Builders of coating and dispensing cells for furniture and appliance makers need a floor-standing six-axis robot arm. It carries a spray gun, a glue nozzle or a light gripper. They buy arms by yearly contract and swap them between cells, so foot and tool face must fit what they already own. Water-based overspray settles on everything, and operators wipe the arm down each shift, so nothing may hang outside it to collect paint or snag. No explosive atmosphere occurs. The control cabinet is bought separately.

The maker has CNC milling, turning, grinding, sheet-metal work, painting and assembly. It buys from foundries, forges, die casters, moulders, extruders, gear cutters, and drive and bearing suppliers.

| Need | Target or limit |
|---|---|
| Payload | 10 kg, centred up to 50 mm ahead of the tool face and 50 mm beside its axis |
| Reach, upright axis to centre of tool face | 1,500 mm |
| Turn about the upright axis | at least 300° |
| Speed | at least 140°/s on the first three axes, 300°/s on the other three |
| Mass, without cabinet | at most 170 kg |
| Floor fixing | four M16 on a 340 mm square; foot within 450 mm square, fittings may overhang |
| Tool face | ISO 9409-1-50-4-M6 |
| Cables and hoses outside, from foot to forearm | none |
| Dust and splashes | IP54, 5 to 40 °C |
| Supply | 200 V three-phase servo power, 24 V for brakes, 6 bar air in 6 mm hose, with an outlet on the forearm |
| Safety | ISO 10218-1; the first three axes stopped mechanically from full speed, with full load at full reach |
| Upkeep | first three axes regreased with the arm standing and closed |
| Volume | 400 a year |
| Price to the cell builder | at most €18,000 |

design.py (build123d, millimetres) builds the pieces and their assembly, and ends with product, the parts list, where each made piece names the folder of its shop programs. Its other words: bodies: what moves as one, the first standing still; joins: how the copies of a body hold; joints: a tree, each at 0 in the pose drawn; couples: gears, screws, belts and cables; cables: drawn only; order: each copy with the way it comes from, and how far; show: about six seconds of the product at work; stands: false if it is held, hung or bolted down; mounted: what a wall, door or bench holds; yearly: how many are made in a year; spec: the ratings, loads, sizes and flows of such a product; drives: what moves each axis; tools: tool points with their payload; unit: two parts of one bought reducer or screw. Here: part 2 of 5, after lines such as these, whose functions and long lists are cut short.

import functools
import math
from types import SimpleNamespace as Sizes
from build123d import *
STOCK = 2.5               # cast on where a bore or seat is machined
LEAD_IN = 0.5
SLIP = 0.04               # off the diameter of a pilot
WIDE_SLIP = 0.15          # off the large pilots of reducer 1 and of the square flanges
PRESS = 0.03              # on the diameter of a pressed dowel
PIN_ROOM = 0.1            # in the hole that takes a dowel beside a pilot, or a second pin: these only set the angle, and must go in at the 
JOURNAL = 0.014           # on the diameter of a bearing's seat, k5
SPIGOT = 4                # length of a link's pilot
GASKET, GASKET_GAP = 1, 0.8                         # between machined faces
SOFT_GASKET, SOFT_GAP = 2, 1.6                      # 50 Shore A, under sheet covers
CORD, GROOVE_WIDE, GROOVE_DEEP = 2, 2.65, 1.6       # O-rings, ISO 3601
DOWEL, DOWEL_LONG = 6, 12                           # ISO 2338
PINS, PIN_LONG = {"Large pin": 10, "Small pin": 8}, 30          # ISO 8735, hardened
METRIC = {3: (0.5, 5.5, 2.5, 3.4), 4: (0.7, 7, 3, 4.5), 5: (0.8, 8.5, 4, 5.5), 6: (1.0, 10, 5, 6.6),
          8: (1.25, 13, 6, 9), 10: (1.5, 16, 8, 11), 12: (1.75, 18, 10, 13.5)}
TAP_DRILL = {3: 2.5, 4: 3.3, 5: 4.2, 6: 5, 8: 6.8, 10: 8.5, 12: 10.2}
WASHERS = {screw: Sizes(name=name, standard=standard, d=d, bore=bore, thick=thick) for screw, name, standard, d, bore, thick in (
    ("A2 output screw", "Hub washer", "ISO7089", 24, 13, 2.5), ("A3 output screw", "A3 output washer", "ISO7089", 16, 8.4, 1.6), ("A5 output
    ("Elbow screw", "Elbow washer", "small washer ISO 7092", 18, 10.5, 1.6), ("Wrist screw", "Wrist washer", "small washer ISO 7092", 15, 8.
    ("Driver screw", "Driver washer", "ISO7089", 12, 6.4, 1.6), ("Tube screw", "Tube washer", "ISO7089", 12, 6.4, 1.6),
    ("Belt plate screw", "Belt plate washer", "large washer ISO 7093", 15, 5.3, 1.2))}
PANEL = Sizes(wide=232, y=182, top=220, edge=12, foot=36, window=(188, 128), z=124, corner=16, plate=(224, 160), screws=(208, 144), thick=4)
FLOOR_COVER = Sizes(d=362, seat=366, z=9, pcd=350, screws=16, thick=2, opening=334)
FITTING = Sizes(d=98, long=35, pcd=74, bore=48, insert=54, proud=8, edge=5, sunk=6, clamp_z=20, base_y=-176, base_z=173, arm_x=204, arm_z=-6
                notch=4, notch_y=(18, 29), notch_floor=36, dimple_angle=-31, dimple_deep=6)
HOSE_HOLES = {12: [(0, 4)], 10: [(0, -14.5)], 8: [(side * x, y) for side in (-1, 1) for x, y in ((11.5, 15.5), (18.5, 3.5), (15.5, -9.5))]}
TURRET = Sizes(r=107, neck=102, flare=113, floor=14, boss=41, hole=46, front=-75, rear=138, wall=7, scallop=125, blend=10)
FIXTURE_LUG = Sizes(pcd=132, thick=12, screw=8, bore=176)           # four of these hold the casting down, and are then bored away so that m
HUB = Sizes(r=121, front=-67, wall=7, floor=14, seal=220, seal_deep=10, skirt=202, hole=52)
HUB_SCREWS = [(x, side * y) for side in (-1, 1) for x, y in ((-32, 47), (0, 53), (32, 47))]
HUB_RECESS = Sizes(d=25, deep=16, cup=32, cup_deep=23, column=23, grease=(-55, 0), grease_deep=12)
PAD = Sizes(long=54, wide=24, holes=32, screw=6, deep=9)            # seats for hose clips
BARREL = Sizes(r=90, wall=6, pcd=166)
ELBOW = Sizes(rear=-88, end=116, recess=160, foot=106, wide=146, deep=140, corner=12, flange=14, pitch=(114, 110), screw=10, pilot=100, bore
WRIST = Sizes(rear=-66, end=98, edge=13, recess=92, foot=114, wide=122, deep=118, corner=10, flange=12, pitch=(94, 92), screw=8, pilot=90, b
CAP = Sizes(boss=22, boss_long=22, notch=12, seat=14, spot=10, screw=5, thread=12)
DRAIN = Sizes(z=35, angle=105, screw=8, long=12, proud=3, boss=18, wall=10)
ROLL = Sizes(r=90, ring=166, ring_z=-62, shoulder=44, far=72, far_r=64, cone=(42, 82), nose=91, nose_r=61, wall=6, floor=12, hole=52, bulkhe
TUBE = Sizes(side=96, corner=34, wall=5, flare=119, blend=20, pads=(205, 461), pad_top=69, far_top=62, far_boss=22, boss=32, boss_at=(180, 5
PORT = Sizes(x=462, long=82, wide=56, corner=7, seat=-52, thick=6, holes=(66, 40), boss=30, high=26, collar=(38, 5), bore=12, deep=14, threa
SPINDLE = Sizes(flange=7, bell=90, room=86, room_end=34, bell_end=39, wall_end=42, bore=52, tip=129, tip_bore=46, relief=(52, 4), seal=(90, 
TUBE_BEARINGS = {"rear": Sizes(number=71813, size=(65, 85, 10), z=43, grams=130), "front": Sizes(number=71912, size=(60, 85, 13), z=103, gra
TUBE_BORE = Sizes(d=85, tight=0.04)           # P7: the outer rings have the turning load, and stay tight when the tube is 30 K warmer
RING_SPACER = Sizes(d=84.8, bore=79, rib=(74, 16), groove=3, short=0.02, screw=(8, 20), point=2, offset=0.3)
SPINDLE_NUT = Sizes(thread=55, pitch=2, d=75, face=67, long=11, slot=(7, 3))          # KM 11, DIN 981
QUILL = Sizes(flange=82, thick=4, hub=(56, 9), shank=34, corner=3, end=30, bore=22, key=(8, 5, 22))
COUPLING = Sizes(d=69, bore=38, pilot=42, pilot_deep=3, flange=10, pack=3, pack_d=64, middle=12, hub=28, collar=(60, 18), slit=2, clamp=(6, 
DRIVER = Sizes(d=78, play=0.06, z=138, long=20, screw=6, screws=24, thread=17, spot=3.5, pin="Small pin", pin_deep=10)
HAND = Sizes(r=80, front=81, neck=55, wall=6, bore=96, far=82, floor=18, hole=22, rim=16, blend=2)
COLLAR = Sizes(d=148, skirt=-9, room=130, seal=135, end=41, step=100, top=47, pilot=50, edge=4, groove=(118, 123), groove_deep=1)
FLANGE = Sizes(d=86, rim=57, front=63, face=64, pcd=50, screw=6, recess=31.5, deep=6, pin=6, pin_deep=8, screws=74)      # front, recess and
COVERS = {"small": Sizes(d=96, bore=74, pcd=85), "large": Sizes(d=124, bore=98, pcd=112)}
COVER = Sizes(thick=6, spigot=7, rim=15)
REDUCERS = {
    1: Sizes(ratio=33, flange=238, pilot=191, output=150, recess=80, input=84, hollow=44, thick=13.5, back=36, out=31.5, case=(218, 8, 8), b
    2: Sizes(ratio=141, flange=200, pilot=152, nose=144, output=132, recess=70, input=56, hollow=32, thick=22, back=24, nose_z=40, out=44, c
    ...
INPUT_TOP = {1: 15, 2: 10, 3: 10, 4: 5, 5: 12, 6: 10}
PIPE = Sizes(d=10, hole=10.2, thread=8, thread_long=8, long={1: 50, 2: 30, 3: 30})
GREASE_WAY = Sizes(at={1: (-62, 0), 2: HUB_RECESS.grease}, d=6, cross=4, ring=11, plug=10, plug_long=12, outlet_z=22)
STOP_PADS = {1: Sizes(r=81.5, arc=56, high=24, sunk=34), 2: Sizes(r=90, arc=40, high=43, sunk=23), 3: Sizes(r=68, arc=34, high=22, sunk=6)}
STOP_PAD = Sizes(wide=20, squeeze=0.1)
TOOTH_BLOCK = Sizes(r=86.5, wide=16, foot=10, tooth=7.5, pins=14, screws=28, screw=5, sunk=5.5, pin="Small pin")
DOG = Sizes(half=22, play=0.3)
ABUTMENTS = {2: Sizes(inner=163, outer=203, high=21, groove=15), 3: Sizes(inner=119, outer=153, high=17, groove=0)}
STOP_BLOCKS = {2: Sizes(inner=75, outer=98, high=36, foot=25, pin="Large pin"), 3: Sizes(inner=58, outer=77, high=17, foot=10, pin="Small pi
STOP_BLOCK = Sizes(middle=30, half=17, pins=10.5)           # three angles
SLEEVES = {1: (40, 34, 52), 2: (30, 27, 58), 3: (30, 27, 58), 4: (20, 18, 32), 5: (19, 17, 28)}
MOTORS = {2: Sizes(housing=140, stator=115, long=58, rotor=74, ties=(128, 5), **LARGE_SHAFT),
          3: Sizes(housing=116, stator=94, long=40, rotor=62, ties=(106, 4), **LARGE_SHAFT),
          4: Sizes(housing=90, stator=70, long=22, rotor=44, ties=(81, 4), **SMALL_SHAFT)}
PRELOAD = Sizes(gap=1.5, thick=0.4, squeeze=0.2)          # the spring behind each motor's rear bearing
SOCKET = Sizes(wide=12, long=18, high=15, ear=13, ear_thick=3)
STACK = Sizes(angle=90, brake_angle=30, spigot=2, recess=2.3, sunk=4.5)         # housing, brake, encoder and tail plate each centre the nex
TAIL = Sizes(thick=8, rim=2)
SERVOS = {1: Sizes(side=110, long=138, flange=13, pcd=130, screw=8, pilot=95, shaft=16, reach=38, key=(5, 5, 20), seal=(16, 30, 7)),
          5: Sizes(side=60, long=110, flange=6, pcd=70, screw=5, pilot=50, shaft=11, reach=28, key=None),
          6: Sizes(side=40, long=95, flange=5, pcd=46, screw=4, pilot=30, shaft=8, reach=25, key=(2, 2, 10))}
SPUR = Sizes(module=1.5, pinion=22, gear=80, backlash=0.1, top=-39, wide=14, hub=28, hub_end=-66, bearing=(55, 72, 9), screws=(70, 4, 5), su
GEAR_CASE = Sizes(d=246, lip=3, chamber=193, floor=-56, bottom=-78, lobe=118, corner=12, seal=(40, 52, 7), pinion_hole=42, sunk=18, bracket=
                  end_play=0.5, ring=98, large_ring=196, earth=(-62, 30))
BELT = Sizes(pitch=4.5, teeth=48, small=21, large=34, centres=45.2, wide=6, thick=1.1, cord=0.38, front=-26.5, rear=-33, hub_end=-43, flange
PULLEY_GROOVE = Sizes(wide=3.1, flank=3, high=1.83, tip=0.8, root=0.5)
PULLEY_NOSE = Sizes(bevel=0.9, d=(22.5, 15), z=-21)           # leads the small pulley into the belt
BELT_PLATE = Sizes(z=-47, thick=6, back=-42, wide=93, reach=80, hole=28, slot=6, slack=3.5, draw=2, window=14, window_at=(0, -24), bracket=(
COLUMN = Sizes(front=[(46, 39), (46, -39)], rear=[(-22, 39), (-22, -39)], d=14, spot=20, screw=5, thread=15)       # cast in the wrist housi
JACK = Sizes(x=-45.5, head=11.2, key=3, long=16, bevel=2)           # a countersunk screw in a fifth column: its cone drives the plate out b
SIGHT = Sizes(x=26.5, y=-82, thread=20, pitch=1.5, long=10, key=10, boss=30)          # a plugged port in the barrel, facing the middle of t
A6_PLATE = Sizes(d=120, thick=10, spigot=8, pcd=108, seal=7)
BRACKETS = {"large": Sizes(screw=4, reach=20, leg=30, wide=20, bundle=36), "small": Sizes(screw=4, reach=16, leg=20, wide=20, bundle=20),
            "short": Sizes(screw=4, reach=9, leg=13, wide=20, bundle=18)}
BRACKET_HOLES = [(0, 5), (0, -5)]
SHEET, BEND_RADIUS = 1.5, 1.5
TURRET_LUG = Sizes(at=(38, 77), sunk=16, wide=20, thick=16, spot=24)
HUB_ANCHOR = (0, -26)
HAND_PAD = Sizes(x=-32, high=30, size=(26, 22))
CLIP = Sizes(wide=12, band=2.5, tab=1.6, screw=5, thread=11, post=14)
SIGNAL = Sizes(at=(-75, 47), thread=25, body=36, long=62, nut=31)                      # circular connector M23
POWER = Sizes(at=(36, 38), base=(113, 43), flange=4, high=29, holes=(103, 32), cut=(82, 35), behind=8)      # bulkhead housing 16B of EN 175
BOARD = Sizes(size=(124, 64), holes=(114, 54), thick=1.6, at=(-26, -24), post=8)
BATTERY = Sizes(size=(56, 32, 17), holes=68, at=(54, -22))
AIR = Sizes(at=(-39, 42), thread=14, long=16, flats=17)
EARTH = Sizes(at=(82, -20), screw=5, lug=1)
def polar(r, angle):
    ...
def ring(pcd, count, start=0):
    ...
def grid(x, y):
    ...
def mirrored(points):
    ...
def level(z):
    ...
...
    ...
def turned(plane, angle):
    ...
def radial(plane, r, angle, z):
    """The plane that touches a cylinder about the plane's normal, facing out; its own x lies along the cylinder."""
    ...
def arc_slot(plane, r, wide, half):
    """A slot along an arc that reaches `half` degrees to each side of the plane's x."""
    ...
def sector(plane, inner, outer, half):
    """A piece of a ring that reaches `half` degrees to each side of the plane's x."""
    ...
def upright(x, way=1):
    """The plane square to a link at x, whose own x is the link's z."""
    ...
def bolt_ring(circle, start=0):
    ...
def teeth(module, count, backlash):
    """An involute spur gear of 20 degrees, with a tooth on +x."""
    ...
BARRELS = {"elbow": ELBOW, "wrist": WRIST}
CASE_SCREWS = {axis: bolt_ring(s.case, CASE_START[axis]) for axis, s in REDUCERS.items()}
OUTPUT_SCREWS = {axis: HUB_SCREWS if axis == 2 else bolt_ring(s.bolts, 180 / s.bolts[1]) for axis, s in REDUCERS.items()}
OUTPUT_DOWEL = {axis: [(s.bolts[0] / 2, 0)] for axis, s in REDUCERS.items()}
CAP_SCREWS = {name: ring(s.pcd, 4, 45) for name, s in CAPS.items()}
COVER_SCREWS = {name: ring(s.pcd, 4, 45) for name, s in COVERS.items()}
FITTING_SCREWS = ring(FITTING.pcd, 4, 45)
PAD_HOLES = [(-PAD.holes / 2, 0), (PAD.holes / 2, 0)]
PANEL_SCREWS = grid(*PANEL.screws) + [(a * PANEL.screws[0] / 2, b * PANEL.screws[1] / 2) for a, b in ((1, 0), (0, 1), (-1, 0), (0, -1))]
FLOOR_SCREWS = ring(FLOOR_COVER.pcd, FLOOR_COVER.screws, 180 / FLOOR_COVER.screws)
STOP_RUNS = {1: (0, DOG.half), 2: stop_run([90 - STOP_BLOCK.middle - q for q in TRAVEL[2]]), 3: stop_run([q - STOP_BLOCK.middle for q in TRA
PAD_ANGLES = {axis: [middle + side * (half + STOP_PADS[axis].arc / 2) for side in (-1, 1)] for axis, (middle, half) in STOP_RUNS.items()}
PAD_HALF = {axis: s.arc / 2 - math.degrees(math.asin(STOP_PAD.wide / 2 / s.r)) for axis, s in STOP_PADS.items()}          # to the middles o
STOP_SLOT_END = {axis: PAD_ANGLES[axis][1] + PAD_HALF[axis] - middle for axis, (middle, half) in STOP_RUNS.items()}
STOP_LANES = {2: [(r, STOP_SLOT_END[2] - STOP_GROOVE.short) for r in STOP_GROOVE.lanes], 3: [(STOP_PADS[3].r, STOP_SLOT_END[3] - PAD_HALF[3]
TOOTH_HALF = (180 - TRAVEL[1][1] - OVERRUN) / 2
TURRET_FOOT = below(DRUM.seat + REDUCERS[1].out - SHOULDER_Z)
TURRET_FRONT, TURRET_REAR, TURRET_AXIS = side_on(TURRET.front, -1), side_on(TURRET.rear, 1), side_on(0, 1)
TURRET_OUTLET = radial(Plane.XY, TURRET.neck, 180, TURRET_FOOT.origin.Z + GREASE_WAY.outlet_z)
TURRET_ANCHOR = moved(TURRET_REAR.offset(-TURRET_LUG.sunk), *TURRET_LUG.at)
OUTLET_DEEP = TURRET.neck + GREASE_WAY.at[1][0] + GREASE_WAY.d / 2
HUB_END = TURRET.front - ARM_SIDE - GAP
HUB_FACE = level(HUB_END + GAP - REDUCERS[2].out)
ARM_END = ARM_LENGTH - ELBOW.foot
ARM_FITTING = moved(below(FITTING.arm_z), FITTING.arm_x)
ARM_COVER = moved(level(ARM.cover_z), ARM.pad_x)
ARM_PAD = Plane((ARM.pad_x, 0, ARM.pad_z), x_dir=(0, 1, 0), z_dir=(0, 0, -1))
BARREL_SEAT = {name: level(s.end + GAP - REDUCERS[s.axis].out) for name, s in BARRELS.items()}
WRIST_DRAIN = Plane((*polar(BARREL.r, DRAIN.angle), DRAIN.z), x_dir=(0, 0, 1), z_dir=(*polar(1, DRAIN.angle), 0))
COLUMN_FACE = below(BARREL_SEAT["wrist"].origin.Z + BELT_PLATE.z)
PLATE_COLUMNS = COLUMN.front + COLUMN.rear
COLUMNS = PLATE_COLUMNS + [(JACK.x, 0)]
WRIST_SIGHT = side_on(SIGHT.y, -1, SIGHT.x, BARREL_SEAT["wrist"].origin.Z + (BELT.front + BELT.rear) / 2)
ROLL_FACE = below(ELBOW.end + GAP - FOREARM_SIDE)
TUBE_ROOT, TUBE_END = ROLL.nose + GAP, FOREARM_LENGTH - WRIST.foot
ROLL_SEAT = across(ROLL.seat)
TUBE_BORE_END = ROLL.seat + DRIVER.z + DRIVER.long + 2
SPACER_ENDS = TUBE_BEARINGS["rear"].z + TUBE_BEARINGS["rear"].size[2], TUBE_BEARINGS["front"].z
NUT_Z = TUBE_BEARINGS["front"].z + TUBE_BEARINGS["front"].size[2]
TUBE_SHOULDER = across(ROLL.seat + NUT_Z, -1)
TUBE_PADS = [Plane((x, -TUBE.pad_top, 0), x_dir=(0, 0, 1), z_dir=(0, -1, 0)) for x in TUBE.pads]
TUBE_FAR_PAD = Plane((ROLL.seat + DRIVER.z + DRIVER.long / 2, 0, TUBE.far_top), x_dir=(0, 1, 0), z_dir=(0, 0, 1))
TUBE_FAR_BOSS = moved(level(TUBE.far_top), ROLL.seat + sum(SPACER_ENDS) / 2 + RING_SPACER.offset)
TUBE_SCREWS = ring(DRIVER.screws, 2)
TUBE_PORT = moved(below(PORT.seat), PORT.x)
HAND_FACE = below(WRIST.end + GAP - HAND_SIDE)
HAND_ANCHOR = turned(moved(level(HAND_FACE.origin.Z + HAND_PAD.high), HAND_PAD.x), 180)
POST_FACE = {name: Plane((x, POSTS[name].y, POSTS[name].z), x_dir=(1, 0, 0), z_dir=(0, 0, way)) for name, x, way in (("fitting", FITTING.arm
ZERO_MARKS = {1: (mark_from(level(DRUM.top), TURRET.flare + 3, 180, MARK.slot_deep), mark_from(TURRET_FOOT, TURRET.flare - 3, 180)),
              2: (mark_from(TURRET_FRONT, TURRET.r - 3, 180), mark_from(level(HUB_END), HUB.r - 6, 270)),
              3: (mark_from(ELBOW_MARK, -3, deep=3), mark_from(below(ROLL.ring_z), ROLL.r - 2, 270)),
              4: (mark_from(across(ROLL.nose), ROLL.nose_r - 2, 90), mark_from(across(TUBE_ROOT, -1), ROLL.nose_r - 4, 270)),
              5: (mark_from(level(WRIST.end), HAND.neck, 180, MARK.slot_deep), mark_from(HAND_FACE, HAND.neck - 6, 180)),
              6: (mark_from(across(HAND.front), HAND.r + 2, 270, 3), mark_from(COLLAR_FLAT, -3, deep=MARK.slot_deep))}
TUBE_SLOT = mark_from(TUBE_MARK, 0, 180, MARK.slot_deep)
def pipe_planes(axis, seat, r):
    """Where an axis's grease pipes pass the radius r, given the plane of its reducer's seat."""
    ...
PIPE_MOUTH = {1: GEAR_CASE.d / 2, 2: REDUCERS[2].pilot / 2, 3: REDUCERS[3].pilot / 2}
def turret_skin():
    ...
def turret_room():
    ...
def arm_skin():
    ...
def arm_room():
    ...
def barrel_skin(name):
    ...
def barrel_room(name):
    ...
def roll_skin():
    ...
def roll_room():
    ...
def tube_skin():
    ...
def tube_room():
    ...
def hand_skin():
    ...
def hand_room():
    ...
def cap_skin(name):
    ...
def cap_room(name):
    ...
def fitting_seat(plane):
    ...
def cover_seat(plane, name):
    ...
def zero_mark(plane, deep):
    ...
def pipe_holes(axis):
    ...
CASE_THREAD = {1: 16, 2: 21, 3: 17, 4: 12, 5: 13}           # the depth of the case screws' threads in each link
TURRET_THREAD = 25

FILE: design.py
def output_face(plane, axis, hole):
    """Pilot, dowel, abutment, pads' seats and grease way where a link meets its reducer's output; the plane faces the reducer."""
    spigot(plane, REDUCERS[axis].recess, hole)
    dowelled(plane, OUTPUT_DOWEL[axis])
    if axis in ABUTMENTS:
        s, pad = ABUTMENTS[axis], STOP_PADS[axis]
        turn(sleeve(s.outer, s.inner, 0, s.high), plane)
        for angle in PAD_ANGLES[axis]:
            extrude(arc_slot(turned(plane.offset(-pad.sunk), angle), pad.r, STOP_PAD.wide, PAD_HALF[axis]), pad.sunk + s.high, mode=Mode.SUBTRACT)
        for r, half in STOP_LANES[axis]:
            extrude(arc_slot(turned(plane.offset(-s.groove), STOP_RUNS[axis][0]), r, STOP_PAD.wide, half), s.groove + s.high, mode=Mode.SUBTRACT)
    if axis in GREASE_WAY.at:
        bored(plane, [GREASE_WAY.at[axis]], GREASE_WAY.ring + 2 * CORD, GROOVE_DEEP)


def make_turret():
    with BuildPart() as turret:
        add(turret_skin())
        add(turret_room(), mode=Mode.SUBTRACT)
        output_face(TURRET_FOOT, 1, TURRET.hole)
        tapped(TURRET_FOOT, OUTPUT_SCREWS[1], REDUCERS[1].bolts[2], TURRET_THREAD)
        extrude(arc_slot(TURRET_FOOT, STOP_PADS[1].r, STOP_PAD.wide, STOP_SLOT_END[1]), -STOP_PADS[1].sunk, mode=Mode.SUBTRACT)          # the pocket of dog and pads
        # Air and old grease leave reducer 1 at its top
        drilled(TURRET_FOOT, [GREASE_WAY.at[1]], GREASE_WAY.d, GREASE_WAY.outlet_z)
        drilled(TURRET_OUTLET, [(0, 0)], TAP_DRILL[GREASE_WAY.plug], OUTLET_DEEP)
        bored(TURRET_OUTLET, [(0, 0)], GREASE_WAY.plug, GREASE_WAY.plug_long + 3)
        recess(TURRET_FRONT, REDUCERS[2].pilot, REDUCERS[2].back + 1)
        tapped(TURRET_FRONT, CASE_SCREWS[2], REDUCERS[2].case[2], CASE_THREAD[2])
        pipe_holes(2)
        tapped(TURRET_REAR, CAP_SCREWS["turret"], CAP.screw, CAP.thread)
        bored(TURRET_REAR, [(0, 0)], FIXTURE_LUG.bore, FIXTURE_LUG.thick + 1)
        bored(TURRET_ANCHOR, [(0, 0)], TURRET_LUG.spot, 0, above=STOCK)
        tapped(TURRET_ANCHOR, BRACKET_HOLES, 4, 10)
        zero_mark(*ZERO_MARKS[1][1])
        zero_mark(*ZERO_MARKS[2][0])
    return turret.part


BACK_FACER = 80           # the cutter that faces the screw seats behind a square flange


def back_facer(s, point):
    """Where the cutter's middle stands for the seat at this screw."""
    reach = math.hypot(*point)
    return tuple(v * (reach - METRIC[s.screw][1] / 2 - 1.5 + BACK_FACER / 2) / reach for v in point)


def flange_face(s, x):
    plane = across(x)
    spigot(plane, s.pilot, s.bore, WIDE_SLIP)
    cleared(plane, grid(*s.pitch), s.screw, s.flange + 1)
    bored(plane.offset(-s.flange), [back_facer(s, point) for point in grid(*s.pitch)], BACK_FACER, 6)
    dowelled(plane, [(s.dowel, 0)])


def make_lower_arm():
    face, front = HUB_FACE.origin.Z, below(HUB.front)
    with BuildPart() as arm:
        add(arm_skin())
        add(arm_room(), mode=Mode.SUBTRACT)
        # The hub's skirt goes over the reducer of axis 2
        recess(level(HUB_END), HUB.seal, HUB.seal_deep)
        turn(sleeve(HUB.skirt, 0, face, HUB_END), mode=Mode.SUBTRACT)
        output_face(HUB_FACE, 2, HUB.hole)
        cleared(front, HUB_SCREWS, REDUCERS[2].bolts[2], face - HUB.front)
        bored(front, HUB_SCREWS, HUB_RECESS.d, HUB_RECESS.deep)
        bored(front, [HUB_RECESS.grease], HUB_RECESS.d, HUB_RECESS.grease_deep)
        bored(front, [HUB_RECESS.grease], TAP_DRILL[10], face - HUB.front)
        bored(front, [HUB_RECESS.grease], 10, HUB_RECESS.grease_deep + 15)
        fitting_seat(ARM_FITTING)
        cover_seat(ARM_COVER, "small")
        tapped(ARM_PAD, PAD_HOLES, PAD.screw, PAD.deep)
        for name in ("fitting", "cover"):
            tapped(POST_FACE[name], [(0, 0)], CLIP.screw, CLIP.thread)
        flange_face(ELBOW, ARM_END)
        zero_mark(*ZERO_MARKS[2][1])
    return arm.part


def flange_thread(s):
    return 2 * s.screw + 3


def make_barrel(name):
    """The housing of axis 3 (elbow) or of axis 5 (wrist)."""
    s, seat = BARRELS[name], BARREL_SEAT[name]
    reducer, foot = REDUCERS[s.axis], across(-s.foot, -1)
    with BuildPart() as barrel:
        add(barrel_skin(name))
        add(barrel_room(name), mode=Mode.SUBTRACT)
        recess(level(s.end), s.recess, s.end - seat.origin.Z)
        recess(seat, reducer.pilot, reducer.back + 1)
        tapped(seat, CASE_SCREWS[s.axis], reducer.case[2], CASE_THREAD[s.axis])
        tapped(below(s.rear), CAP_SCREWS[name], CAP.screw, CAP.thread)
        recess(foot, s.pilot, s.flange + 1)
        tapped(foot, grid(*s.pitch), s.screw, flange_thread(s))
        drilled(foot, [(s.dowel, 0)], DOWEL + PIN_ROOM, DOWEL_LONG / 2 + 1)
        zero_mark(*ZERO_MARKS[s.axis][0])
        if name == "elbow":
            pipe_holes(3)
        else:
            bored(COLUMN_FACE, COLUMNS, COLUMN.spot, 0, above=STOCK)
            tapped(COLUMN_FACE, COLUMNS, COLUMN.screw, COLUMN.thread)
            bored(WRIST_SIGHT, [(0, 0)], SIGHT.thread, SIGHT.long + 1, above=BARREL.r + SIGHT.y)
            bored(WRIST_DRAIN, [(0, 0)], DRAIN.screw, DRAIN.wall + 1, above=1)
    return barrel.part


ROLL_SPOT = WASHERS["A3 output screw"].d + 1


def make_forearm_hub():
    face, s = ROLL_FACE.origin.Z, REDUCERS[4]
    with BuildPart() as hub:
        add(roll_skin())
        add(roll_room(), mode=Mode.SUBTRACT)
        turn([(ROLL.hole / 2, face), (ROLL.ring / 2, face, LEAD_IN), (ROLL.ring / 2, ROLL.ring_z), (ROLL.hole / 2, ROLL.ring_z)])
        output_face(ROLL_FACE, 3, ROLL.hole)
        cleared(ROLL_FACE, OUTPUT_SCREWS[3], REDUCERS[3].bolts[2], ROLL.floor + 1)
        bored(level(face + ROLL.floor), OUTPUT_SCREWS[3], ROLL_SPOT, 0, above=3)
        cover_seat(level(ROLL.far), "large")
        recess(across(ROLL.nose), ROLL.recess, ROLL.nose - ROLL.seat)
        recess(ROLL_SEAT, s.pilot, ROLL.bulkhead + 1)
        tapped(ROLL_SEAT, CASE_SCREWS[4], s.case[2], CASE_THREAD[4])
        zero_mark(*ZERO_MARKS[3][1])
        zero_mark(*ZERO_MARKS[4][0])
    return hub.part


BELL_ROOM = across(ROLL.seat + SPINDLE.bell_end + 1, -1)
PIN_SLIP = 0.02           # a pin's second hole is reamed so much over


def make_forearm_tube():
    root, wall = across(TUBE_ROOT, -1), TUBE.far_top - DRIVER.d / 4
    with BuildPart() as tube:
        add(tube_skin())
        add(tube_room(), mode=Mode.SUBTRACT)
        # Seal's seat, room for the spindle's bell, one bore for both bearings up to their shoulder, and the driver's bore
        recess(root, *SPINDLE.seal[1:])
        bored(root, [(0, 0)], SPINDLE.bell + 2, BELL_ROOM.origin.X - TUBE_ROOT)
        recess(BELL_ROOM, TUBE_BORE.d - TUBE_BORE.tight, TUBE_SHOULDER.origin.X - BELL_ROOM.origin.X)
        bored(TUBE_SHOULDER, [(0, 0)], DRIVER.d, TUBE_BORE_END + 1 - TUBE_SHOULDER.origin.X)
        bored(TUBE_FAR_BOSS, [(0, 0)], RING_SPACER.screw[0], wall)
        cleared(TUBE_FAR_PAD, TUBE_SCREWS, DRIVER.screw, wall)
        bored(TUBE_FAR_PAD, [(0, 0)], PINS[DRIVER.pin] + PIN_SLIP, wall)
        for plane in TUBE_PADS:
            tapped(plane, PAD_HOLES, PAD.screw, PAD.deep)
        zero_mark(*TUBE_SLOT)
        zero_mark(*ZERO_MARKS[4][1])
        bored(TUBE_PORT, [(0, 0)], PORT.window, 17)
        tapped(TUBE_PORT, grid(*PORT.holes), 5, 9)
        tapped(POST_FACE["port"], [(0, 0)], CLIP.screw, CLIP.thread)
        flange_face(WRIST, TUBE_END)
    return tube.part


A6_PLATE_SCREWS = ring(A6_PLATE.pcd, 6, 30)
HAND_SPOT = 16


def make_wrist_body():
    face, front = HAND_FACE.origin.Z, across(HAND.front)
    with BuildPart() as body:
        add(hand_skin())
        add(hand_room(), mode=Mode.SUBTRACT)
        output_face(HAND_FACE, 5, 0)
        bored(HAND_FACE.offset(SPIGOT), [(0, 0)], HAND.hole, SPIGOT + HAND.floor + 3)
        cleared(HAND_FACE, OUTPUT_SCREWS[5], REDUCERS[5].bolts[2], HAND.floor + 1)
        bored(level(face + HAND.floor), OUTPUT_SCREWS[5], HAND_SPOT, 0, above=HAND_PAD.high - HAND.floor)
        tapped(HAND_ANCHOR, BRACKET_HOLES, 4, 10)
        cover_seat(level(HAND.far), "small")
        recess(front, HAND.bore, HAND.rim + 1)
        tapped(front, A6_PLATE_SCREWS, 4, 10)
        zero_mark(*ZERO_MARKS[5][1])
        zero_mark(*ZERO_MARKS[6][0])
    return body.part


def make_cap(name):
    with BuildPart() as cap:
        add(cap_skin(name))
        add(cap_room(name), mode=Mode.SUBTRACT)
        bored(level(CAP.seat), CAP_SCREWS[name], CAP.spot, 0, above=3)
        cleared(level(CAP.seat), CAP_SCREWS[name], CAP.screw, CAP.seat)
    return cap.part


# ---------------------------------------------------------------- covers, fittings and gaskets

def cover_section(name):
    s = COVERS[name]
    r = (s.bore - 2 * SLIP) / 2
    return [(0, -COVER.spigot), (r, -COVER.spigot, LEAD_IN), *groove(r, -5), (r, 0), (s.d / 2, 0), (s.d / 2, COVER.thick, 1.5), (0, COVER.thick)]


def make_cover(name):
    with BuildPart() as cover:
        turn(cover_section(name))
        cleared(level(COVER.thick), COVER_SCREWS[name], 4, COVER.thick)
    return cover.part


FITTING_SEAT = FITTING.long - 14          # the insert's floor lies 8 below this
FITTING_SECTION = [(FITTING.bore / 2, 0), (FITTING.d / 2, 0, LEAD_IN), (FITTING.d / 2, FITTING.long, -FITTING.edge), (FITTING.insert / 2, FITTING.long, LEAD_IN),
                   (FITTING.insert / 2, FITTING_SEAT - 8), (FITTING.bore / 2, FITTING_SEAT - 8)]
FITTING_CLAMP = Plane((FITTING.d / 2, 0, FITTING.clamp_z), x_dir=(0, 1, 0), z_dir=(1, 0, 0))
FITTING_DIMPLE = radial(Plane.XY, FITTING.d / 2, FITTING.dimple_angle, FITTING.clamp_z)
INSERT_SECTION = [(0, FITTING_SEAT - 8), (FITTING.insert / 2 - 0.1, FITTING_SEAT - 8, LEAD_IN), (FITTING.insert / 2 - 0.1, FITTING.long + FITTING.proud, 1.5), (0, FITTING.long + FITTING.proud)]


def make_fitting():
    with BuildPart() as body:
        turn(FITTING_SECTION)
        cleared(level(FITTING.long), FITTING_SCREWS, 5, FITTING.long, sunk=FITTING.sunk)
        bored(FITTING_CLAMP, [(0, 0)], 6, (FITTING.d - FITTING.insert) / 2 + 2)
        with BuildSketch(FITTING_CLAMP):            # a notch and a dimple beside the set screw
            with Locations((sum(FITTING.notch_y) / 2, 0)):
                SlotCenterToCenter(FITTING.notch_y[1] - FITTING.notch_y[0], FITTING.notch)
        extrude(amount=FITTING.notch_floor - FITTING.d / 2, mode=Mode.SUBTRACT)
        drilled(FITTING_DIMPLE, [(0, 0)], FITTING.notch, FITTING.dimple_deep)
    return body.part


def make_insert():
    with BuildPart() as insert:
        turn(INSERT_SECTION)
        for d, points in HOSE_HOLES.items():
            bored(level(FITTING.long + FITTING.proud), points, d, FITTING.long)
    return insert.part


def make_air_port():
    top, step = PORT.thick + PORT.high, PORT.thick + PORT.collar[1]
    with BuildPart() as port:
        with BuildSketch():
            RectangleRounded(PORT.long, PORT.wide, PORT.corner)
        extrude(amount=PORT.thick)
        turn([(0, 0), (PORT.collar[0] / 2, 0), (PORT.collar[0] / 2, step), (PORT.boss / 2, step), (PORT.boss / 2, top, 1), (0, top)])
        bored(level(top), [(0, 0)], TAP_DRILL[PORT.thread], top)
        bored(level(top), [(0, 0)], PORT.bore, PORT.deep)          # takes the push-in cartridge
        bored(below(0), [(0, 0)], PORT.thread, 10)
        turn(sleeve(*reversed(face_groove(PORT.ring)), 0, GROOVE_DEEP), mode=Mode.SUBTRACT)
        cleared(level(PORT.thick), grid(*PORT.holes), 5, PORT.thick)
    return port.part


def plate(sketch, thick):
    with BuildPart() as piece:
        extrude(sketch, thick)
    return piece.part


def cap_gasket_outline(name):
    r, wall = (TURRET.r, TURRET.wall) if name == "turret" else (BARREL.r, BARREL.wall)
    with BuildSketch() as sketch:
        Circle(r - wall)
        with Locations(*CAP_SCREWS[name]):
            Circle(CAP.boss / 2, mode=Mode.SUBTRACT)
        opening = sketch.sketch
    with BuildSketch() as sketch:
        Circle(r - 0.5)
        add(opening, mode=Mode.SUBTRACT)
        with Locations(*CAP_SCREWS[name]):
            Circle(METRIC[CAP.screw][3] / 2, mode=Mode.SUBTRACT)
    return sketch.sketch


def make_cap_gasket(name):
    return plate(cap_gasket_outline(name), GASKET)


def fitting_gasket_outline():
    """It blanks the entry, which is a spare one: its middle is pierced only where a hose is led in."""
    with BuildSketch() as sketch:
        Circle(FITTING.d / 2 - 0.5)
        with Locations(*FITTING_SCREWS):
            Circle(METRIC[5][3] / 2, mode=Mode.SUBTRACT)
    return sketch.sketch


def make_fitting_gasket():
    return plate(fitting_gasket_outline(), GASKET)


def floor_outline(opening=0):
    with BuildSketch() as sketch:
        Circle(FLOOR_COVER.d / 2)
        if opening:
            Circle(opening / 2, mode=Mode.SUBTRACT)
        with Locations(*FLOOR_SCREWS):
            Circle(METRIC[4][3] / 2, mode=Mode.SUBTRACT)
    return sketch.sketch


def make_floor_cover():
    return plate(floor_outline(), FLOOR_COVER.thick)


def make_floor_gasket():
    return plate(floor_outline(FLOOR_COVER.opening + 2), SOFT_GASKET)


BOARD_HOLES, BATTERY_HOLES = grid(*BOARD.holes), ring(BATTERY.holes, 2)
POWER_SCREWS = [(POWER.at[0] + x, POWER.at[1] + y) for x, y in grid(*POWER.holes)]
PANEL_THREADS = {3: [(BOARD.at[0] + x, BOARD.at[1] + y) for x, y in BOARD_HOLES] + [(BATTERY.at[0], BATTERY.at[1] + y) for y, _ in BATTERY_HOLES],
                 4: POWER_SCREWS, EARTH.screw: [EARTH.at]}


def panel_outline(gasket=False):
    with BuildSketch() as sketch:
        RectangleRounded(*PANEL.plate, 6)
        with Locations(*PANEL_SCREWS):
            Circle(METRIC[5][3] / 2, mode=Mode.SUBTRACT)
        if gasket:
            RectangleRounded(*PANEL.window, PANEL.corner, mode=Mode.SUBTRACT)
        else:
            for entry in (SIGNAL, AIR):
                with Locations(entry.at):
                    Circle(entry.thread / 2 + 0.25, mode=Mode.SUBTRACT)
            with Locations(POWER.at):
                RectangleRounded(*POWER.cut, 2, mode=Mode.SUBTRACT)
    return sketch.sketch


def make_connector_panel():
    with BuildPart() as panel:
        extrude(panel_outline(), PANEL.thick)
        for m, points in PANEL_THREADS.items():
            bored(level(PANEL.thick), points, m, PANEL.thick)
    return panel.part


def make_panel_gasket():
    return plate(panel_outline(gasket=True), SOFT_GASKET)


def make_encoder_board():
    with BuildPart() as board:
        with BuildSketch():
            Rectangle(*BOARD.size)
            with Locations(*BOARD_HOLES):
                Circle(1.6, mode=Mode.SUBTRACT)
        extrude(amount=BOARD.thick)
    return board.part


BRACKET_NOTCH = Sizes(wide=4, deep=2, end=3)


def make_cable_bracket(name):
    """An angle whose foot lies on z = 0 round its two screws; the harness is tied to its leg."""
    s, r = BRACKETS[name], BEND_RADIUS
    side = Plane((0, s.wide / 2, 0), x_dir=(1, 0, 0), z_dir=(0, -1, 0))
    with BuildPart() as bracket:
        extrude(outline([(6, 0), (6, SHEET), (SHEET - s.reach, SHEET, -r), (SHEET - s.reach, s.leg), (-s.reach, s.leg), (-s.reach, 0, -r - SHEET)], side), s.wide, dir=(0, -1, 0))
        cleared(level(SHEET), BRACKET_HOLES, s.screw, SHEET)
        with Locations(*[(-s.reach, y, s.leg - BRACKET_NOTCH.end - BRACKET_NOTCH.wide / 2) for y in (s.wide / 2, -s.wide / 2)]):
            Box(4 * SHEET, 2 * BRACKET_NOTCH.deep, BRACKET_NOTCH.wide, mode=Mode.SUBTRACT)
    return bracket.part


def bracket_screws(point):
    """The threads of a bracket that stands at this point, with its leg toward the axis."""
    x, y = (v / math.hypot(*point) for v in point)
    return [(point[0] - side * y, point[1] + side * x) for _, side in BRACKET_HOLES]


# ---------------------------------------------------------------- hard stops: each piece is an arc about its reducer's axis, with its middle on +y

ARC = turned(Plane.XY, 90)
TOOTH_PINS, TOOTH_SCREWS = ([polar(REDUCERS[1].stop, 90 + side * angle) for side in (-1, 1)] for angle in (TOOTH_BLOCK.pins, TOOTH_BLOCK.screws))
TOOTH_INNER, DOG_OUTER, DOG_HIGH = TOOTH_BLOCK.r - TOOTH_BLOCK.wide / 2, STOP_PADS[1].r + (STOP_PAD.wide - DOG.play) / 2, STOP_PADS[1].sunk - DOG.play

def tooth_block_outlines():
    return arc_slot(ARC, TOOTH_BLOCK.r, TOOTH_BLOCK.wide, TOOTH_BLOCK.screws), sector(ARC, TOOTH_INNER, TOOTH_INNER + TOOTH_BLOCK.wide, TOOTH_HALF)


def make_tooth_block():
    s, (foot, tooth) = TOOTH_BLOCK, tooth_block_outlines()
    with BuildPart() as block:
        extrude(foot, s.foot, dir=(0, 0, 1))
        extrude(tooth, s.foot + s.tooth, dir=(0, 0, 1))
        cleared(level(s.foot), TOOTH_SCREWS, s.screw, s.foot, sunk=s.sunk)
        bored(level(s.foot), TOOTH_PINS, PINS[s.pin] - PRESS, s.foot)
    return block.part


def dog_outlines():
    return sector(ARC, 2 * STOP_PADS[1].r - DOG_OUTER, DOG_OUTER, DOG.half), sector(ARC, TOOTH_INNER, DOG_OUTER, TOOTH_HALF)


def make_dog():
    """Its body lies under z = 0; the rim of the reducer's output shuts it in."""
    body, tooth = dog_outlines()
    with BuildPart() as dog:
        extrude(body, DOG_HIGH, dir=(0, 0, -1))
        extrude(tooth, TOOTH_BLOCK.tooth, dir=(0, 0, 1))
    return dog.part


def stop_block_outline(axis):
    return sector(ARC, STOP_BLOCKS[axis].inner, STOP_BLOCKS[axis].outer, STOP_BLOCK.half)


BLOCK_SCREW = {axis: [(0, REDUCERS[axis].stop)] for axis in STOP_BLOCKS}
BLOCK_PINS = {axis: [polar(REDUCERS[axis].stop, 90 + side * STOP_BLOCK.pins) for side in (-1, 1)] for axis in STOP_BLOCKS}


def make_stop_block(axis):
    s = STOP_BLOCKS[axis]
    with BuildPart() as block:
        extrude(stop_block_outline(axis), s.high, dir=(0, 0, 1))
        cleared(level(s.high), BLOCK_SCREW[axis], REDUCERS[axis].case[2], s.high, sunk=s.high - s.foot)
        bored(level(s.high), BLOCK_PINS[axis], PINS[s.pin] - PRESS, s.high)
    return block.part


def stop_pad_outline(axis):
    return arc_slot(ARC, STOP_PADS[axis].r, STOP_PAD.wide + STOP_PAD.squeeze, PAD_HALF[axis])


def make_stop_pad(axis):
    with BuildPart() as pad:
        extrude(stop_pad_outline(axis), STOP_PADS[axis].high, dir=(0, 0, 1))
    return pad.part


# ---------------------------------------------------------------- axis 1: spur stage and gear case

SPUR_CENTRES = SPUR.module * (SPUR.pinion + SPUR.gear) / 2
SERVO_SCREWS = {axis: ring(s.pcd, 4, 45) for axis, s in SERVOS.items()}
GEAR_CASE_SCREWS = ring(REDUCERS[1].case[0], 8)[1:]
GEAR_SEAT = SPUR.top - 2                  # the face of the reducer's input
GEAR_UNDER = SPUR.top - SPUR.wide
GEAR_SECTION = [(REDUCERS[1].hollow / 2, GEAR_CASE.floor - SPUR.bearing[2], LEAD_IN), ((SPUR.bearing[0] + JOURNAL) / 2, GEAR_CASE.floor - SPUR.bearing[2], LEAD_IN),
                ((SPUR.bearing[0] + JOURNAL) / 2, GEAR_CASE.floor), (SPUR.bearing[0] / 2 + 2, GEAR_CASE.floor), (SPUR.bearing[0] / 2 + 2, GEAR_UNDER, -0.6),
                (SPUR.module * (SPUR.gear + 2) / 2, GEAR_UNDER, LEAD_IN), (SPUR.module * (SPUR.gear + 2) / 2, SPUR.top, LEAD_IN),
                (REDUCERS[1].input / 2, SPUR.top, LEAD_IN), (REDUCERS[1].input / 2, GEAR_SEAT), (REDUCERS[1].hollow / 2, GEAR_SEAT)]
PINION_SECTION = [(SERVOS[1].shaft / 2, SPUR.hub_end, LEAD_IN), (SPUR.hub / 2, SPUR.hub_end, LEAD_IN), (SPUR.hub / 2, GEAR_UNDER - 1),
                  (SPUR.module * (SPUR.pinion + 2) / 2, GEAR_UNDER - 1, LEAD_IN), (SPUR.module * (SPUR.pinion + 2) / 2, SPUR.top + 1, LEAD_IN), (SERVOS[1].shaft / 2, SPUR.top + 1, LEAD_IN)]
PINION_SCREW = Plane((0, SPUR.hub / 2, SPUR.hub_end + 6), x_dir=(1, 0, 0), z_dir=(0, 1, 0))


def keyway_top(shaft, key):
    return shaft / 2 + key[1] / 2 + 0.2


def keyway(shaft, key, z0, z1):
    with Locations((0, 0, z0)):
        Box(keyway_top(shaft, key), key[0], z1 - z0, align=(Align.MIN, Align.CENTER, Align.MIN), mode=Mode.SUBTRACT)


def keyseat(shaft, key, z):
    with BuildSketch(Plane((shaft / 2 - key[1] / 2, 0, z), x_dir=(0, 0, 1), z_dir=(1, 0, 0))) as seat:
        SlotOverall(key[2], key[0])
    extrude(seat.sketch, key[1], mode=Mode.SUBTRACT)


def make_centre_gear():
    with BuildPart() as gear:
        turn(GEAR_SECTION)
        extrude(teeth(SPUR.module, SPUR.gear, SPUR.backlash), 100, dir=(0, 0, -1), mode=Mode.INTERSECT)
        cleared(below(GEAR_UNDER), bolt_ring(SPUR.screws), SPUR.screws[2], SPUR.wide, sunk=SPUR.sunk)
    return gear.part


def make_pinion():
    with BuildPart() as pinion:
        turn(PINION_SECTION)
        extrude(teeth(SPUR.module, SPUR.pinion, SPUR.backlash), 100, dir=(0, 0, -1), mode=Mode.INTERSECT)
        keyway(SERVOS[1].shaft, SERVOS[1].key, SPUR.hub_end, SPUR.top + 1)
        bored(PINION_SCREW, [(0, 0)], 4, SPUR.hub / 2)
    return pinion.part


def gear_case_outline():
    with BuildSketch(level(GEAR_CASE.bottom)) as sketch:
        Circle(GEAR_CASE.d / 2)
        with Locations((SPUR_CENTRES, 0)):
            RectangleRounded(GEAR_CASE.lobe, GEAR_CASE.lobe, GEAR_CASE.corner)
        fillet([v for v in sketch.vertices() if abs(math.hypot(v.X, v.Y) - GEAR_CASE.d / 2) < 0.01 and abs(abs(v.Y) - GEAR_CASE.lobe / 2) < 0.01], GEAR_CASE.corner)
    return sketch.sketch


GEAR_CASE_TOP = GEAR_CASE.lip - REDUCERS[1].back
GEAR_CASE_SEAL = GEAR_CASE.floor - SPUR.bearing[2] - 2          # the top of the sleeve's lip seal
GEAR_CASE_MOTOR = moved(below(GEAR_CASE.bottom), SPUR_CENTRES)
[GEAR_CASE_INLET] = pipe_planes(1, Plane.XY, PIPE_MOUTH[1])


def make_gear_case():
    s, under = GEAR_CASE, below(GEAR_CASE.bottom)
    with BuildPart() as case:
        extrude(gear_case_outline(), GEAR_CASE_TOP - s.bottom)
        recess(level(GEAR_CASE_TOP), REDUCERS[1].flange, s.lip)
        bored(level(GEAR_CASE_TOP), [(0, 0)], s.chamber, GEAR_CASE_TOP - s.floor)
        recess(level(s.floor), SPUR.bearing[1], SPUR.bearing[2] + s.end_play)         # the reducer locates the gear, and this bearing floats
        bored(level(s.floor), [(0, 0)], SPUR.bearing[1] - 8, s.floor - GEAR_CASE_SEAL)
        recess(level(GEAR_CASE_SEAL), s.seal[1], s.seal[2])
        bored(level(s.floor), [(0, 0)], s.seal[0] + 2, s.floor - s.bottom)
        bored(GEAR_CASE_MOTOR, [(0, 0)], s.pinion_hole, s.floor - s.bottom + 1)
        recess(GEAR_CASE_MOTOR, SERVOS[1].pilot, 3.5)
        tapped(GEAR_CASE_MOTOR, SERVO_SCREWS[1], SERVOS[1].screw, 14)
        cleared(under, GEAR_CASE_SCREWS, 6, GEAR_CASE_TOP - s.bottom, sunk=s.sunk)
        turn(sleeve(*reversed(face_groove(s.ring)), -GROOVE_DEEP, 0), GEAR_CASE_MOTOR, Mode.SUBTRACT)
        turn(sleeve(*reversed(face_groove(s.large_ring)), -GROOVE_DEEP, 0), level(-REDUCERS[1].back), Mode.SUBTRACT)
        tapped(under, bracket_screws(s.bracket), 4, 10)
        tapped(under, [s.earth], EARTH.screw, 10)
        bored(GEAR_CASE_INLET, [(0, 0)], TAP_DRILL[PIPE.thread], (s.d - s.chamber) / 2 + 1)
        bored(GEAR_CASE_INLET, [(0, 0)], PIPE.thread, PIPE.thread_long + 2)
    return case.part


# ---------------------------------------------------------------- axes 2, 3 and 4: hollow-shaft motors

@functools.cache
def stack(axis):
    """The heights of a hollow-shaft motor's faces, from the reducer backward."""
    s, z = MOTORS[axis], Sizes(reducer=-REDUCERS[axis].back)
    z.nose = z.reducer + s.plate[0]
    z.joint = z.reducer - s.plate[1]
    z.plate = z.joint - s.plate[2]
    z.stator = z.plate - 2
    z.iron, z.iron_end = z.stator - s.head, z.stator - s.long + s.head
    z.room = z.stator - s.long - 2
    z.rear = z.room - s.bearing[2] - 4
    z.brake = z.rear - s.brake[1]
    z.encoder = z.brake - s.encoder
    z.tail = z.encoder - TAIL.thick
    z.ring, z.ring_end = z.brake - STACK.spigot - 0.5, z.encoder - STACK.spigot + 0.5
    z.seal = INPUT_TOP[axis] + 1          # the seal on the shaft's tip keeps the grease out of its bore
    z.tip = z.seal + s.seal[2] - 0.5
    z.keys = (INPUT_TOP[axis] - 2 - s.key[2] / 2, z.rear - s.brake[1] / 2)
    return z


TIE_SCREWS = {axis: ring(s.ties[0], 4, 45) for axis, s in MOTORS.items()}
STACK_SCREWS = {axis: ring(s.stack[0], 3, STACK.angle) for axis, s in MOTORS.items()}
BRAKE_SCREWS = {axis: ring(s.stack[0], 3, STACK.brake_angle) for axis, s in MOTORS.items()}
MOTOR_EARTH = {axis: (0, s.brake[0] / 2 + 7.5) for axis, s in MOTORS.items()}
SOCKET_AT = {axis: (-s.brake[0] / 2 - 0.5 - SOCKET.wide / 2, 0) for axis, s in MOTORS.items()}
SOCKET_SCREWS = {axis: [(x, SOCKET.ear), (x, -SOCKET.ear)] for axis, (x, y) in SOCKET_AT.items()}
TAIL_THREADS = {axis: bracket_screws(BRAKE_SCREWS[axis][0]) + bracket_screws(HUB_ANCHOR) * (axis == 4) for axis in MOTORS}


def motor_plate_section(axis):
    s, z = MOTORS[axis], stack(axis)
    nose, rear = (s.spigot - SLIP) / 2, (s.stator - SLIP) / 2
    seal = z.plate + s.bearing[2] + s.seal[2] + 1
    return [(s.bearing[1] / 2, z.plate, LEAD_IN), (rear, z.plate, LEAD_IN), (rear, z.joint), (s.housing / 2, z.joint), (s.housing / 2, z.reducer, LEAD_IN), (nose, z.reducer),
            *groove(nose, z.reducer + 1.5), (nose, z.nose, LEAD_IN), (s.seal[1] / 2 - 2, z.nose), (s.seal[1] / 2 - 2, seal), (s.seal[1] / 2, seal),
            (s.seal[1] / 2, z.plate + s.bearing[2], LEAD_IN), (s.bearing[1] / 2, z.plate + s.bearing[2])]


def make_motor_plate(axis):
    s, z = MOTORS[axis], stack(axis)
    with BuildPart() as shield:
        turn(motor_plate_section(axis))
        cleared(level(z.reducer), TIE_SCREWS[axis], s.ties[1], s.plate[1])
    return shield.part


def motor_housing_section(axis):
    s, z = MOTORS[axis], stack(axis)
    lip, seat = (s.bearing[1] + s.bearing[0]) / 4, z.room - s.bearing[2] - PRELOAD.gap
    pilot, end = (s.pilot - SLIP) / 2, z.rear - STACK.spigot
    return [(lip, end), (pilot, end, LEAD_IN), (pilot, z.rear), (s.housing / 2, z.rear, 1), (s.housing / 2, z.joint, LEAD_IN), (s.stator / 2, z.joint, LEAD_IN), (s.stator / 2, z.iron_end), (s.stator / 2 - 1.5, z.iron_end),
            (s.stator / 2 - 1.5, z.room), (s.bearing[1] / 2, z.room, LEAD_IN), (s.bearing[1] / 2, seat), (lip, seat)]


def lead_hole(axis):
    """The stator's leads leave here, under their socket."""
    s = MOTORS[axis]
    return [(-s.brake[0] / 2 - s.lead / 2, 0)]


def make_motor_housing(axis):
    s, z = MOTORS[axis], stack(axis)
    with BuildPart() as housing:
        turn(motor_housing_section(axis))
        cleared(below(z.rear), TIE_SCREWS[axis], s.ties[1], z.joint - z.rear)
        tapped(below(z.rear), mirrored(STACK_SCREWS[axis] + BRAKE_SCREWS[axis]), *s.stack[1:])
        tapped(below(z.rear), SOCKET_SCREWS[axis], 3, 6)
        tapped(below(z.rear), mirrored([MOTOR_EARTH[axis]]), EARTH.screw, 9)
        drilled(below(z.rear), lead_hole(axis), s.lead, z.room - z.rear + 2)
    return housing.part


def rotor_shaft_section(axis):
    s, z = MOTORS[axis], stack(axis)
    end, ring_r, journal, seat = (s.end - SLIP) / 2, (s.ring - SLIP) / 2, (s.bearing[0] + JOURNAL) / 2, (s.seat - SLIP) / 2
    tail, front, rear = z.ring_end, z.plate + s.bearing[2], z.room - s.bearing[2]
    return [(s.bore / 2, tail, LEAD_IN), (ring_r, tail, LEAD_IN), (ring_r, z.brake - 1), (end, z.brake - 1, LEAD_IN), (end, rear), (journal, rear, LEAD_IN), (journal, z.room),
            (seat, z.room, LEAD_IN), (seat, z.iron), (seat + 2, z.iron), (seat + 2, z.iron + 2), (seat, z.iron + 2), (seat, z.plate), (journal, z.plate),
            (journal, front, LEAD_IN), (end, front), (end, z.tip, 1), (s.bore / 2, z.tip, LEAD_IN)]


def make_rotor_shaft(axis):
    s = MOTORS[axis]
    with BuildPart() as shaft:
        turn(rotor_shaft_section(axis))
        for z in stack(axis).keys:
            keyseat(s.end, s.key, z)
    return shaft.part


def tail_plate_section(axis):
    """It shuts the encoder in, and carries the cable sleeve's bush and the harness's bracket; z = 0 lies on the encoder."""
    s = MOTORS[axis]
    r, bush = s.brake[0] / 2 + TAIL.rim, s.bush[1] / 2
    return [(bush, -TAIL.thick, LEAD_IN), (r, -TAIL.thick, LEAD_IN), (r, 0), (s.pilot / 2, 0, LEAD_IN), (s.pilot / 2, -STACK.recess), (bush, -STACK.recess)]


def make_tail_plate(axis):
    with BuildPart() as piece:
        turn(tail_plate_section(axis))
        cleared(Plane.XY, STACK_SCREWS[axis], MOTORS[axis].stack[1], TAIL.thick)
        bored(Plane.XY, TAIL_THREADS[axis], 4, TAIL.thick)
    return piece.part


SLEEVE_END = {1: GEAR_CASE.bottom + 1, 5: BELT_PLATE.z - BELT_PLATE.thick, **{axis: stack(axis).tail - 1 for axis in MOTORS}}
# The neck slips in by hand, so that no press works through the reducer's bearing. Anaerobic retaining compound (oil-proof, 150 C) bonds and seals it
SLEEVE_NECK = Sizes(flange=3, long=5, play=0.05, edge=0.3)          # the link's pilot shuts the flange in


def sleeve_section(axis):
    """A steel tube that turns with the output and keeps the cables off the fast shaft round it."""
    (outer, inner, flange), s = SLEEVES[axis], SLEEVE_NECK
    top = REDUCERS[axis].out - SPIGOT - 0.5
    neck, under = (REDUCERS[axis].hollow - s.play) / 2, top - s.flange
    return [(inner / 2, SLEEVE_END[axis], s.edge), (outer / 2, SLEEVE_END[axis], s.edge), (outer / 2, under - s.long), (neck, under - s.long, LEAD_IN),
            (neck, under), (flange / 2, under), (flange / 2, top), (inner / 2, top, -2)]


def make_cable_sleeve(axis):
    with BuildPart() as tube:
        turn(sleeve_section(axis))
    return tube.part


# ---------------------------------------------------------------- axis 4: spindle, spacer, quill and driver

JOURNAL_END = NUT_Z - 0.5           # the front ring stands proud of it, for the nut


def spindle_section():
    s, reducer, rear, front = SPINDLE, REDUCERS[4], *TUBE_BEARINGS.values()
    rim, flange, wall = (ROLL.recess - SLIP) / 2, reducer.thick + s.flange, TUBE_BORE.d / 2 - 1.5
    large, small, relief = (rear.size[0] + JOURNAL) / 2, (front.size[0] + JOURNAL) / 2, rear.size[0] / 2 - 0.5
    screw, neck, run_out = SPINDLE_NUT.thread / 2, s.relief[0] / 2, JOURNAL_END + s.relief[1]
    return [(reducer.nose / 2 + 0.5, reducer.thick), (rim, reducer.thick, LEAD_IN), (rim, flange), (s.bell / 2, flange, -1), (s.bell / 2, s.bell_end, 1), (wall, s.bell_end),
            (wall, s.wall_end), (large + 2.5, s.wall_end), (large + 2.5, rear.z), (large, rear.z), (large, rear.z + rear.size[2] + 1, 0.3), (relief, rear.z + rear.size[2] + 1),
            (relief, front.z), (small, front.z), (small, JOURNAL_END, LEAD_IN), (neck, JOURNAL_END), (neck, run_out), (screw, run_out), (screw, s.tip, 1.2),
            (s.tip_bore / 2, s.tip, LEAD_IN), (s.tip_bore / 2, front.z), (s.bore / 2, front.z - 3), (s.bore / 2, s.room_end, LEAD_IN), (s.room / 2, s.room_end, -0.6),
            (s.room / 2, reducer.nose_z + 0.5), (reducer.nose / 2 + 0.5, reducer.nose_z + 0.5)]


def make_spindle():
    s = REDUCERS[4]
    with BuildPart() as spindle:
        turn(spindle_section())
        cleared(level(s.thick + SPINDLE.flange), CASE_SCREWS[4], s.case[2], SPINDLE.flange)
    return spindle.part


def ring_spacer_section(groove=True):
    s, middle = RING_SPACER, sum(SPACER_ENDS) / 2
    rear, front, r, rib = SPACER_ENDS[0] + s.short, SPACER_ENDS[1], s.d / 2, s.rib[1] / 2
    vee = [(r, middle - s.groove), (r - s.groove, middle, -0.4), (r, middle + s.groove)]
    return [(s.bore / 2, rear), (r, rear, LEAD_IN), *vee * groove, (r, front, LEAD_IN), (s.bore / 2, front),
            (s.bore / 2, middle + rib + 2), (s.rib[0] / 2, middle + rib), (s.rib[0] / 2, middle - rib), (s.bore / 2, middle - rib - 2)]


def make_ring_spacer():
    with BuildPart() as spacer:
        turn(ring_spacer_section())
    return spacer.part


COUPLING_Z = DRIVER.z + DRIVER.long           # its flange lies on the driver, and its hub on the quill's shoulder; the quill passes through both
QUILL_TOP, QUILL_HUB = REDUCERS[4].out + QUILL.thick, REDUCERS[4].out + QUILL.hub[1]
QUILL_NECK = COUPLING_Z + COUPLING.flange + 2 * COUPLING.pack + COUPLING.middle
QUILL_TIP, QUILL_KEY = QUILL_NECK + COUPLING.hub, QUILL_NECK + COUPLING.hub / 2
QUILL_SECTION = [(QUILL.bore / 2, REDUCERS[4].out - SPIGOT, LEAD_IN), ((REDUCERS[4].recess - SLIP) / 2, REDUCERS[4].out - SPIGOT, LEAD_IN), ((REDUCERS[4].recess - SLIP) / 2, REDUCERS[4].out),
                 (QUILL.flange / 2, REDUCERS[4].out), (QUILL.flange / 2, QUILL_TOP, LEAD_IN), (QUILL.hub[0] / 2, QUILL_TOP, -1), (QUILL.hub[0] / 2, QUILL_HUB, 1),
                 (QUILL.shank / 2, QUILL_HUB, -QUILL.corner), (QUILL.shank / 2, QUILL_NECK), ((QUILL.end - SLIP / 2) / 2, QUILL_NECK), ((QUILL.end - SLIP / 2) / 2, QUILL_TIP, LEAD_IN), (QUILL.bore / 2, QUILL_TIP, -2)]
DRIVER_SCREWS, DRIVER_DOWEL = bolt_ring(COUPLING.bolts, 45), [(0, -COUPLING.bolts[0] / 2)]
DRIVER_PILOT = COUPLING.pilot_deep - 0.5
DRIVER_SECTION = [(COUPLING.bore / 2, DRIVER.z, LEAD_IN), ((DRIVER.d - DRIVER.play) / 2, DRIVER.z, LEAD_IN), ((DRIVER.d - DRIVER.play) / 2, COUPLING_Z, 1.5), ((COUPLING.pilot - SLIP) / 2, COUPLING_Z),
                  ((COUPLING.pilot - SLIP) / 2, COUPLING_Z + DRIVER_PILOT, LEAD_IN), (COUPLING.bore / 2, COUPLING_Z + DRIVER_PILOT)]
DRIVER_RIM = side_on(DRIVER.d / 2, 1, z=DRIVER.z + DRIVER.long / 2)


def make_quill():
    s = REDUCERS[4]
    with BuildPart() as quill:
        turn(QUILL_SECTION)
        cleared(level(QUILL_TOP), OUTPUT_SCREWS[4], s.bolts[2], QUILL.thick)
        bored(below(s.out), OUTPUT_DOWEL[4], DOWEL - PRESS, QUILL.thick)
        keyseat(QUILL.end, QUILL.key, QUILL_KEY)
    return quill.part


def make_driver():
    """Its spigot centres the coupling. Two screws through the tube's far side draw it against the bore, and a pin between them carries the torque."""
    with BuildPart() as driver:
        turn(DRIVER_SECTION)
        cleared(level(COUPLING_Z), DRIVER_SCREWS, COUPLING.bolts[2], DRIVER.long)
        dowelled(level(COUPLING_Z), DRIVER_DOWEL)
        bored(DRIVER_RIM, TUBE_SCREWS, METRIC[DRIVER.screw][3], DRIVER.spot)
        tapped(DRIVER_RIM, TUBE_SCREWS, DRIVER.screw, DRIVER.thread)
        dowelled(DRIVER_RIM, [(0, 0)], PINS[DRIVER.pin], DRIVER.pin_deep)
    return driver.part


# ---------------------------------------------------------------- axis 5: belt stage

PULLEYS = {"small": Sizes(teeth=BELT.small, bore=SERVOS[5].shaft, hub=20, rim_end=BELT.front + PULLEY_NOSE.bevel), "large": Sizes(teeth=BELT.large, bore=REDUCERS[5].input, hub=40, rim_end=BELT.front)}
PULLEY_SCREW_Z = (BELT.rear + BELT.hub_end) / 2 - 0.5


def pulley_radius(name):
    return PULLEYS[name].teeth * BELT.pitch / 2 / math.pi - BELT.cord


def belt_tooth(s):
    """A tooth or groove that points to -x from the pitch line; each flank is an arc about a point of that line."""
    half, tip = s.wide / 2, -BELT.cord - s.high
    corner = half - s.flank + math.sqrt(s.flank ** 2 - tip ** 2)
    with BuildSketch() as tooth:
        with BuildLine():
            RadiusArc((0, half), (tip, corner), -s.flank)
            Line((tip, corner), (tip, -corner))
            RadiusArc((tip, -corner), (0, -half), -s.flank)
            Line((0, -half), (0, half))
        make_face()
        fillet(tooth.vertices().group_by(Axis.X)[0], s.tip)
    return tooth.sketch


def pulley_outline(name):
    r, groove = pulley_radius(name), belt_tooth(PULLEY_GROOVE)
    with BuildSketch() as sketch:
        Circle(r)
        with PolarLocations(r + BELT.cord, PULLEYS[name].teeth):
            add(groove, mode=Mode.SUBTRACT)
        fillet([v for v in sketch.vertices() if math.hypot(v.X, v.Y) > r - 0.01], PULLEY_GROOVE.root)
    return sketch.sketch


def pulley_section(name):
    """Each pulley has one flange: the belt goes onto the large one from behind, and the small one, nose first, into the belt. The small one stops on its shaft's end."""
    s, r, front, rear = PULLEYS[name], pulley_radius(name), BELT.front + BELT.flange, BELT.rear - BELT.flange
    if name == "large":
        rim = [(s.hub / 2, BELT.rear), (r, BELT.rear), (r, BELT.front), (r + 2.5, BELT.front), (r + 2.5, front), (s.bore / 2, front, LEAD_IN)]
    else:
        nose, shaft_end = PULLEY_NOSE, SLEEVE_END[5] + SERVOS[5].reach
        rim = [(s.hub / 2, rear), (r + 2.5, rear), (r + 2.5, BELT.rear), (r, BELT.rear), (r, BELT.front), (r - 1.5, s.rim_end), (nose.d[0] / 2, s.rim_end), (nose.d[1] / 2, nose.z),
               (s.bore / 2 - 1.5, nose.z), (s.bore / 2 - 1.5, shaft_end), (s.bore / 2, shaft_end)]
    return [(s.bore / 2, BELT.hub_end, LEAD_IN), (s.hub / 2, BELT.hub_end, LEAD_IN), *rim]


def make_pulley(name):
    s, teeth_outline = PULLEYS[name], pulley_outline(name)
    with BuildPart() as pulley:
        turn(pulley_section(name))
        with BuildSketch(level(BELT.rear)):
            Circle(pulley_radius(name) + 1)
            add(teeth_outline, mode=Mode.SUBTRACT)
        extrude(amount=s.rim_end - BELT.rear, mode=Mode.SUBTRACT)
        bored(upright(s.hub / 2), [(PULLEY_SCREW_Z, 0)], 4, s.hub / 2)
    return pulley.part


def belt_plate_outline():
    s = BELT_PLATE
    with BuildSketch() as sketch:
        with Locations((s.back, 0)):
            RectangleRounded(2 * s.reach, s.wide, 6, align=(Align.MIN, Align.CENTER))
        Circle(s.reach, mode=Mode.INTERSECT)
        Circle(s.hole / 2, mode=Mode.SUBTRACT)
        with Locations(s.window_at):            # shows the belt's seat on the large pulley
            Circle(s.window / 2, mode=Mode.SUBTRACT)
        with Locations(*[(x + (s.slack - s.draw) / 2, y) for x, y in PLATE_COLUMNS]):          # the plate goes back by `slack` for meshing, and out by up to `draw`
            SlotCenterToCenter(s.slack + s.draw, s.slot, mode=Mode.SUBTRACT)
        with Locations((BELT.centres, 0)):
            Circle(SERVOS[5].pilot / 2 + 0.1, mode=Mode.SUBTRACT)
    return sketch.sketch


def make_belt_plate():
    back, bevel = BELT_PLATE.back, JACK.bevel
    with BuildPart() as piece:
        extrude(belt_plate_outline(), BELT_PLATE.thick)
        extrude(outline([(back, 0), (back + bevel, 0), (back, bevel)], Plane.XZ), BELT_PLATE.wide, both=True, mode=Mode.SUBTRACT)          # the jack screw's cone bears on this bevel
        bored(moved(level(BELT_PLATE.thick), BELT.centres), SERVO_SCREWS[5], SERVOS[5].screw, BELT_PLATE.thick)
        bored(level(BELT_PLATE.thick), bracket_screws(BELT_PLATE.bracket), 4, BELT_PLATE.thick)
    return piece.part


# ---------------------------------------------------------------- axis 6: motor plate, collar and tool flange

A6_BACK = -A6_PLATE.thick - A6_PLATE.spigot
A6_PLATE_SECTION = [(SERVOS[6].pilot / 2, A6_BACK, LEAD_IN), ((HAND.bore - SLIP) / 2, A6_BACK, LEAD_IN), *groove((HAND.bore - SLIP) / 2, A6_BACK + 2.5), ((HAND.bore - SLIP) / 2, -A6_PLATE.thick),
                    (A6_PLATE.d / 2, -A6_PLATE.thick), (A6_PLATE.d / 2, 0, 1), (REDUCERS[6].pilot / 2, 0, LEAD_IN), (REDUCERS[6].pilot / 2, -REDUCERS[6].back - 0.5), (SERVOS[6].pilot / 2, -REDUCERS[6].back - 0.5)]
COLLAR_SECTION = [(COLLAR.seal / 2, COLLAR.skirt, LEAD_IN), (COLLAR.d / 2, COLLAR.skirt, 1), (COLLAR.d / 2, COLLAR.end, -COLLAR.edge), (COLLAR.step / 2 + 3, COLLAR.end), (COLLAR.step / 2 - 3, COLLAR.top),
                  (COLLAR.pilot / 2, COLLAR.top, LEAD_IN), (COLLAR.pilot / 2, COLLAR.top - 3.5), (8, COLLAR.top - 3.5), (8, REDUCERS[6].out), (REDUCERS[6].output / 2, REDUCERS[6].out),
                  (REDUCERS[6].output / 2, REDUCERS[6].out - 3, LEAD_IN), (COLLAR.room / 2, REDUCERS[6].out - 3, -2), (COLLAR.room / 2, COLLAR.skirt + A6_PLATE.seal), (COLLAR.seal / 2, COLLAR.skirt + A6_PLATE.seal)]
FLANGE_SECTION = [(0, COLLAR.top - 3), ((COLLAR.pilot - SLIP) / 2, COLLAR.top - 3, LEAD_IN), ((COLLAR.pilot - SLIP) / 2, COLLAR.top), (FLANGE.d / 2, COLLAR.top, LEAD_IN), (FLANGE.d / 2, FLANGE.rim, 1), (FLANGE.front / 2, FLANGE.rim), (FLANGE.front / 2, FLANGE.face, LEAD_IN),
                  (FLANGE.recess / 2, FLANGE.face, LEAD_IN), (FLANGE.recess / 2, FLANGE.face - FLANGE.deep), (0, FLANGE.face - FLANGE.deep)]
FLANGE_SCREWS = ring(FLANGE.screws, 8, 22.5)
FLANGE_DOWEL = [(-FLANGE.screws / 2, 0)]
COLLAR_SUNK = 9           # from the collar's top to the heads of its screws


def make_a6_plate():
    with BuildPart() as piece:
        turn(A6_PLATE_SECTION)
        cleared(Plane.XY, A6_PLATE_SCREWS, 4, A6_PLATE.thick, sunk=4.5)
        tapped(Plane.XY, CASE_SCREWS[6], REDUCERS[6].case[2], 9)
        bored(below(A6_BACK), SERVO_SCREWS[6], SERVOS[6].screw, -A6_BACK - REDUCERS[6].back)
    return piece.part
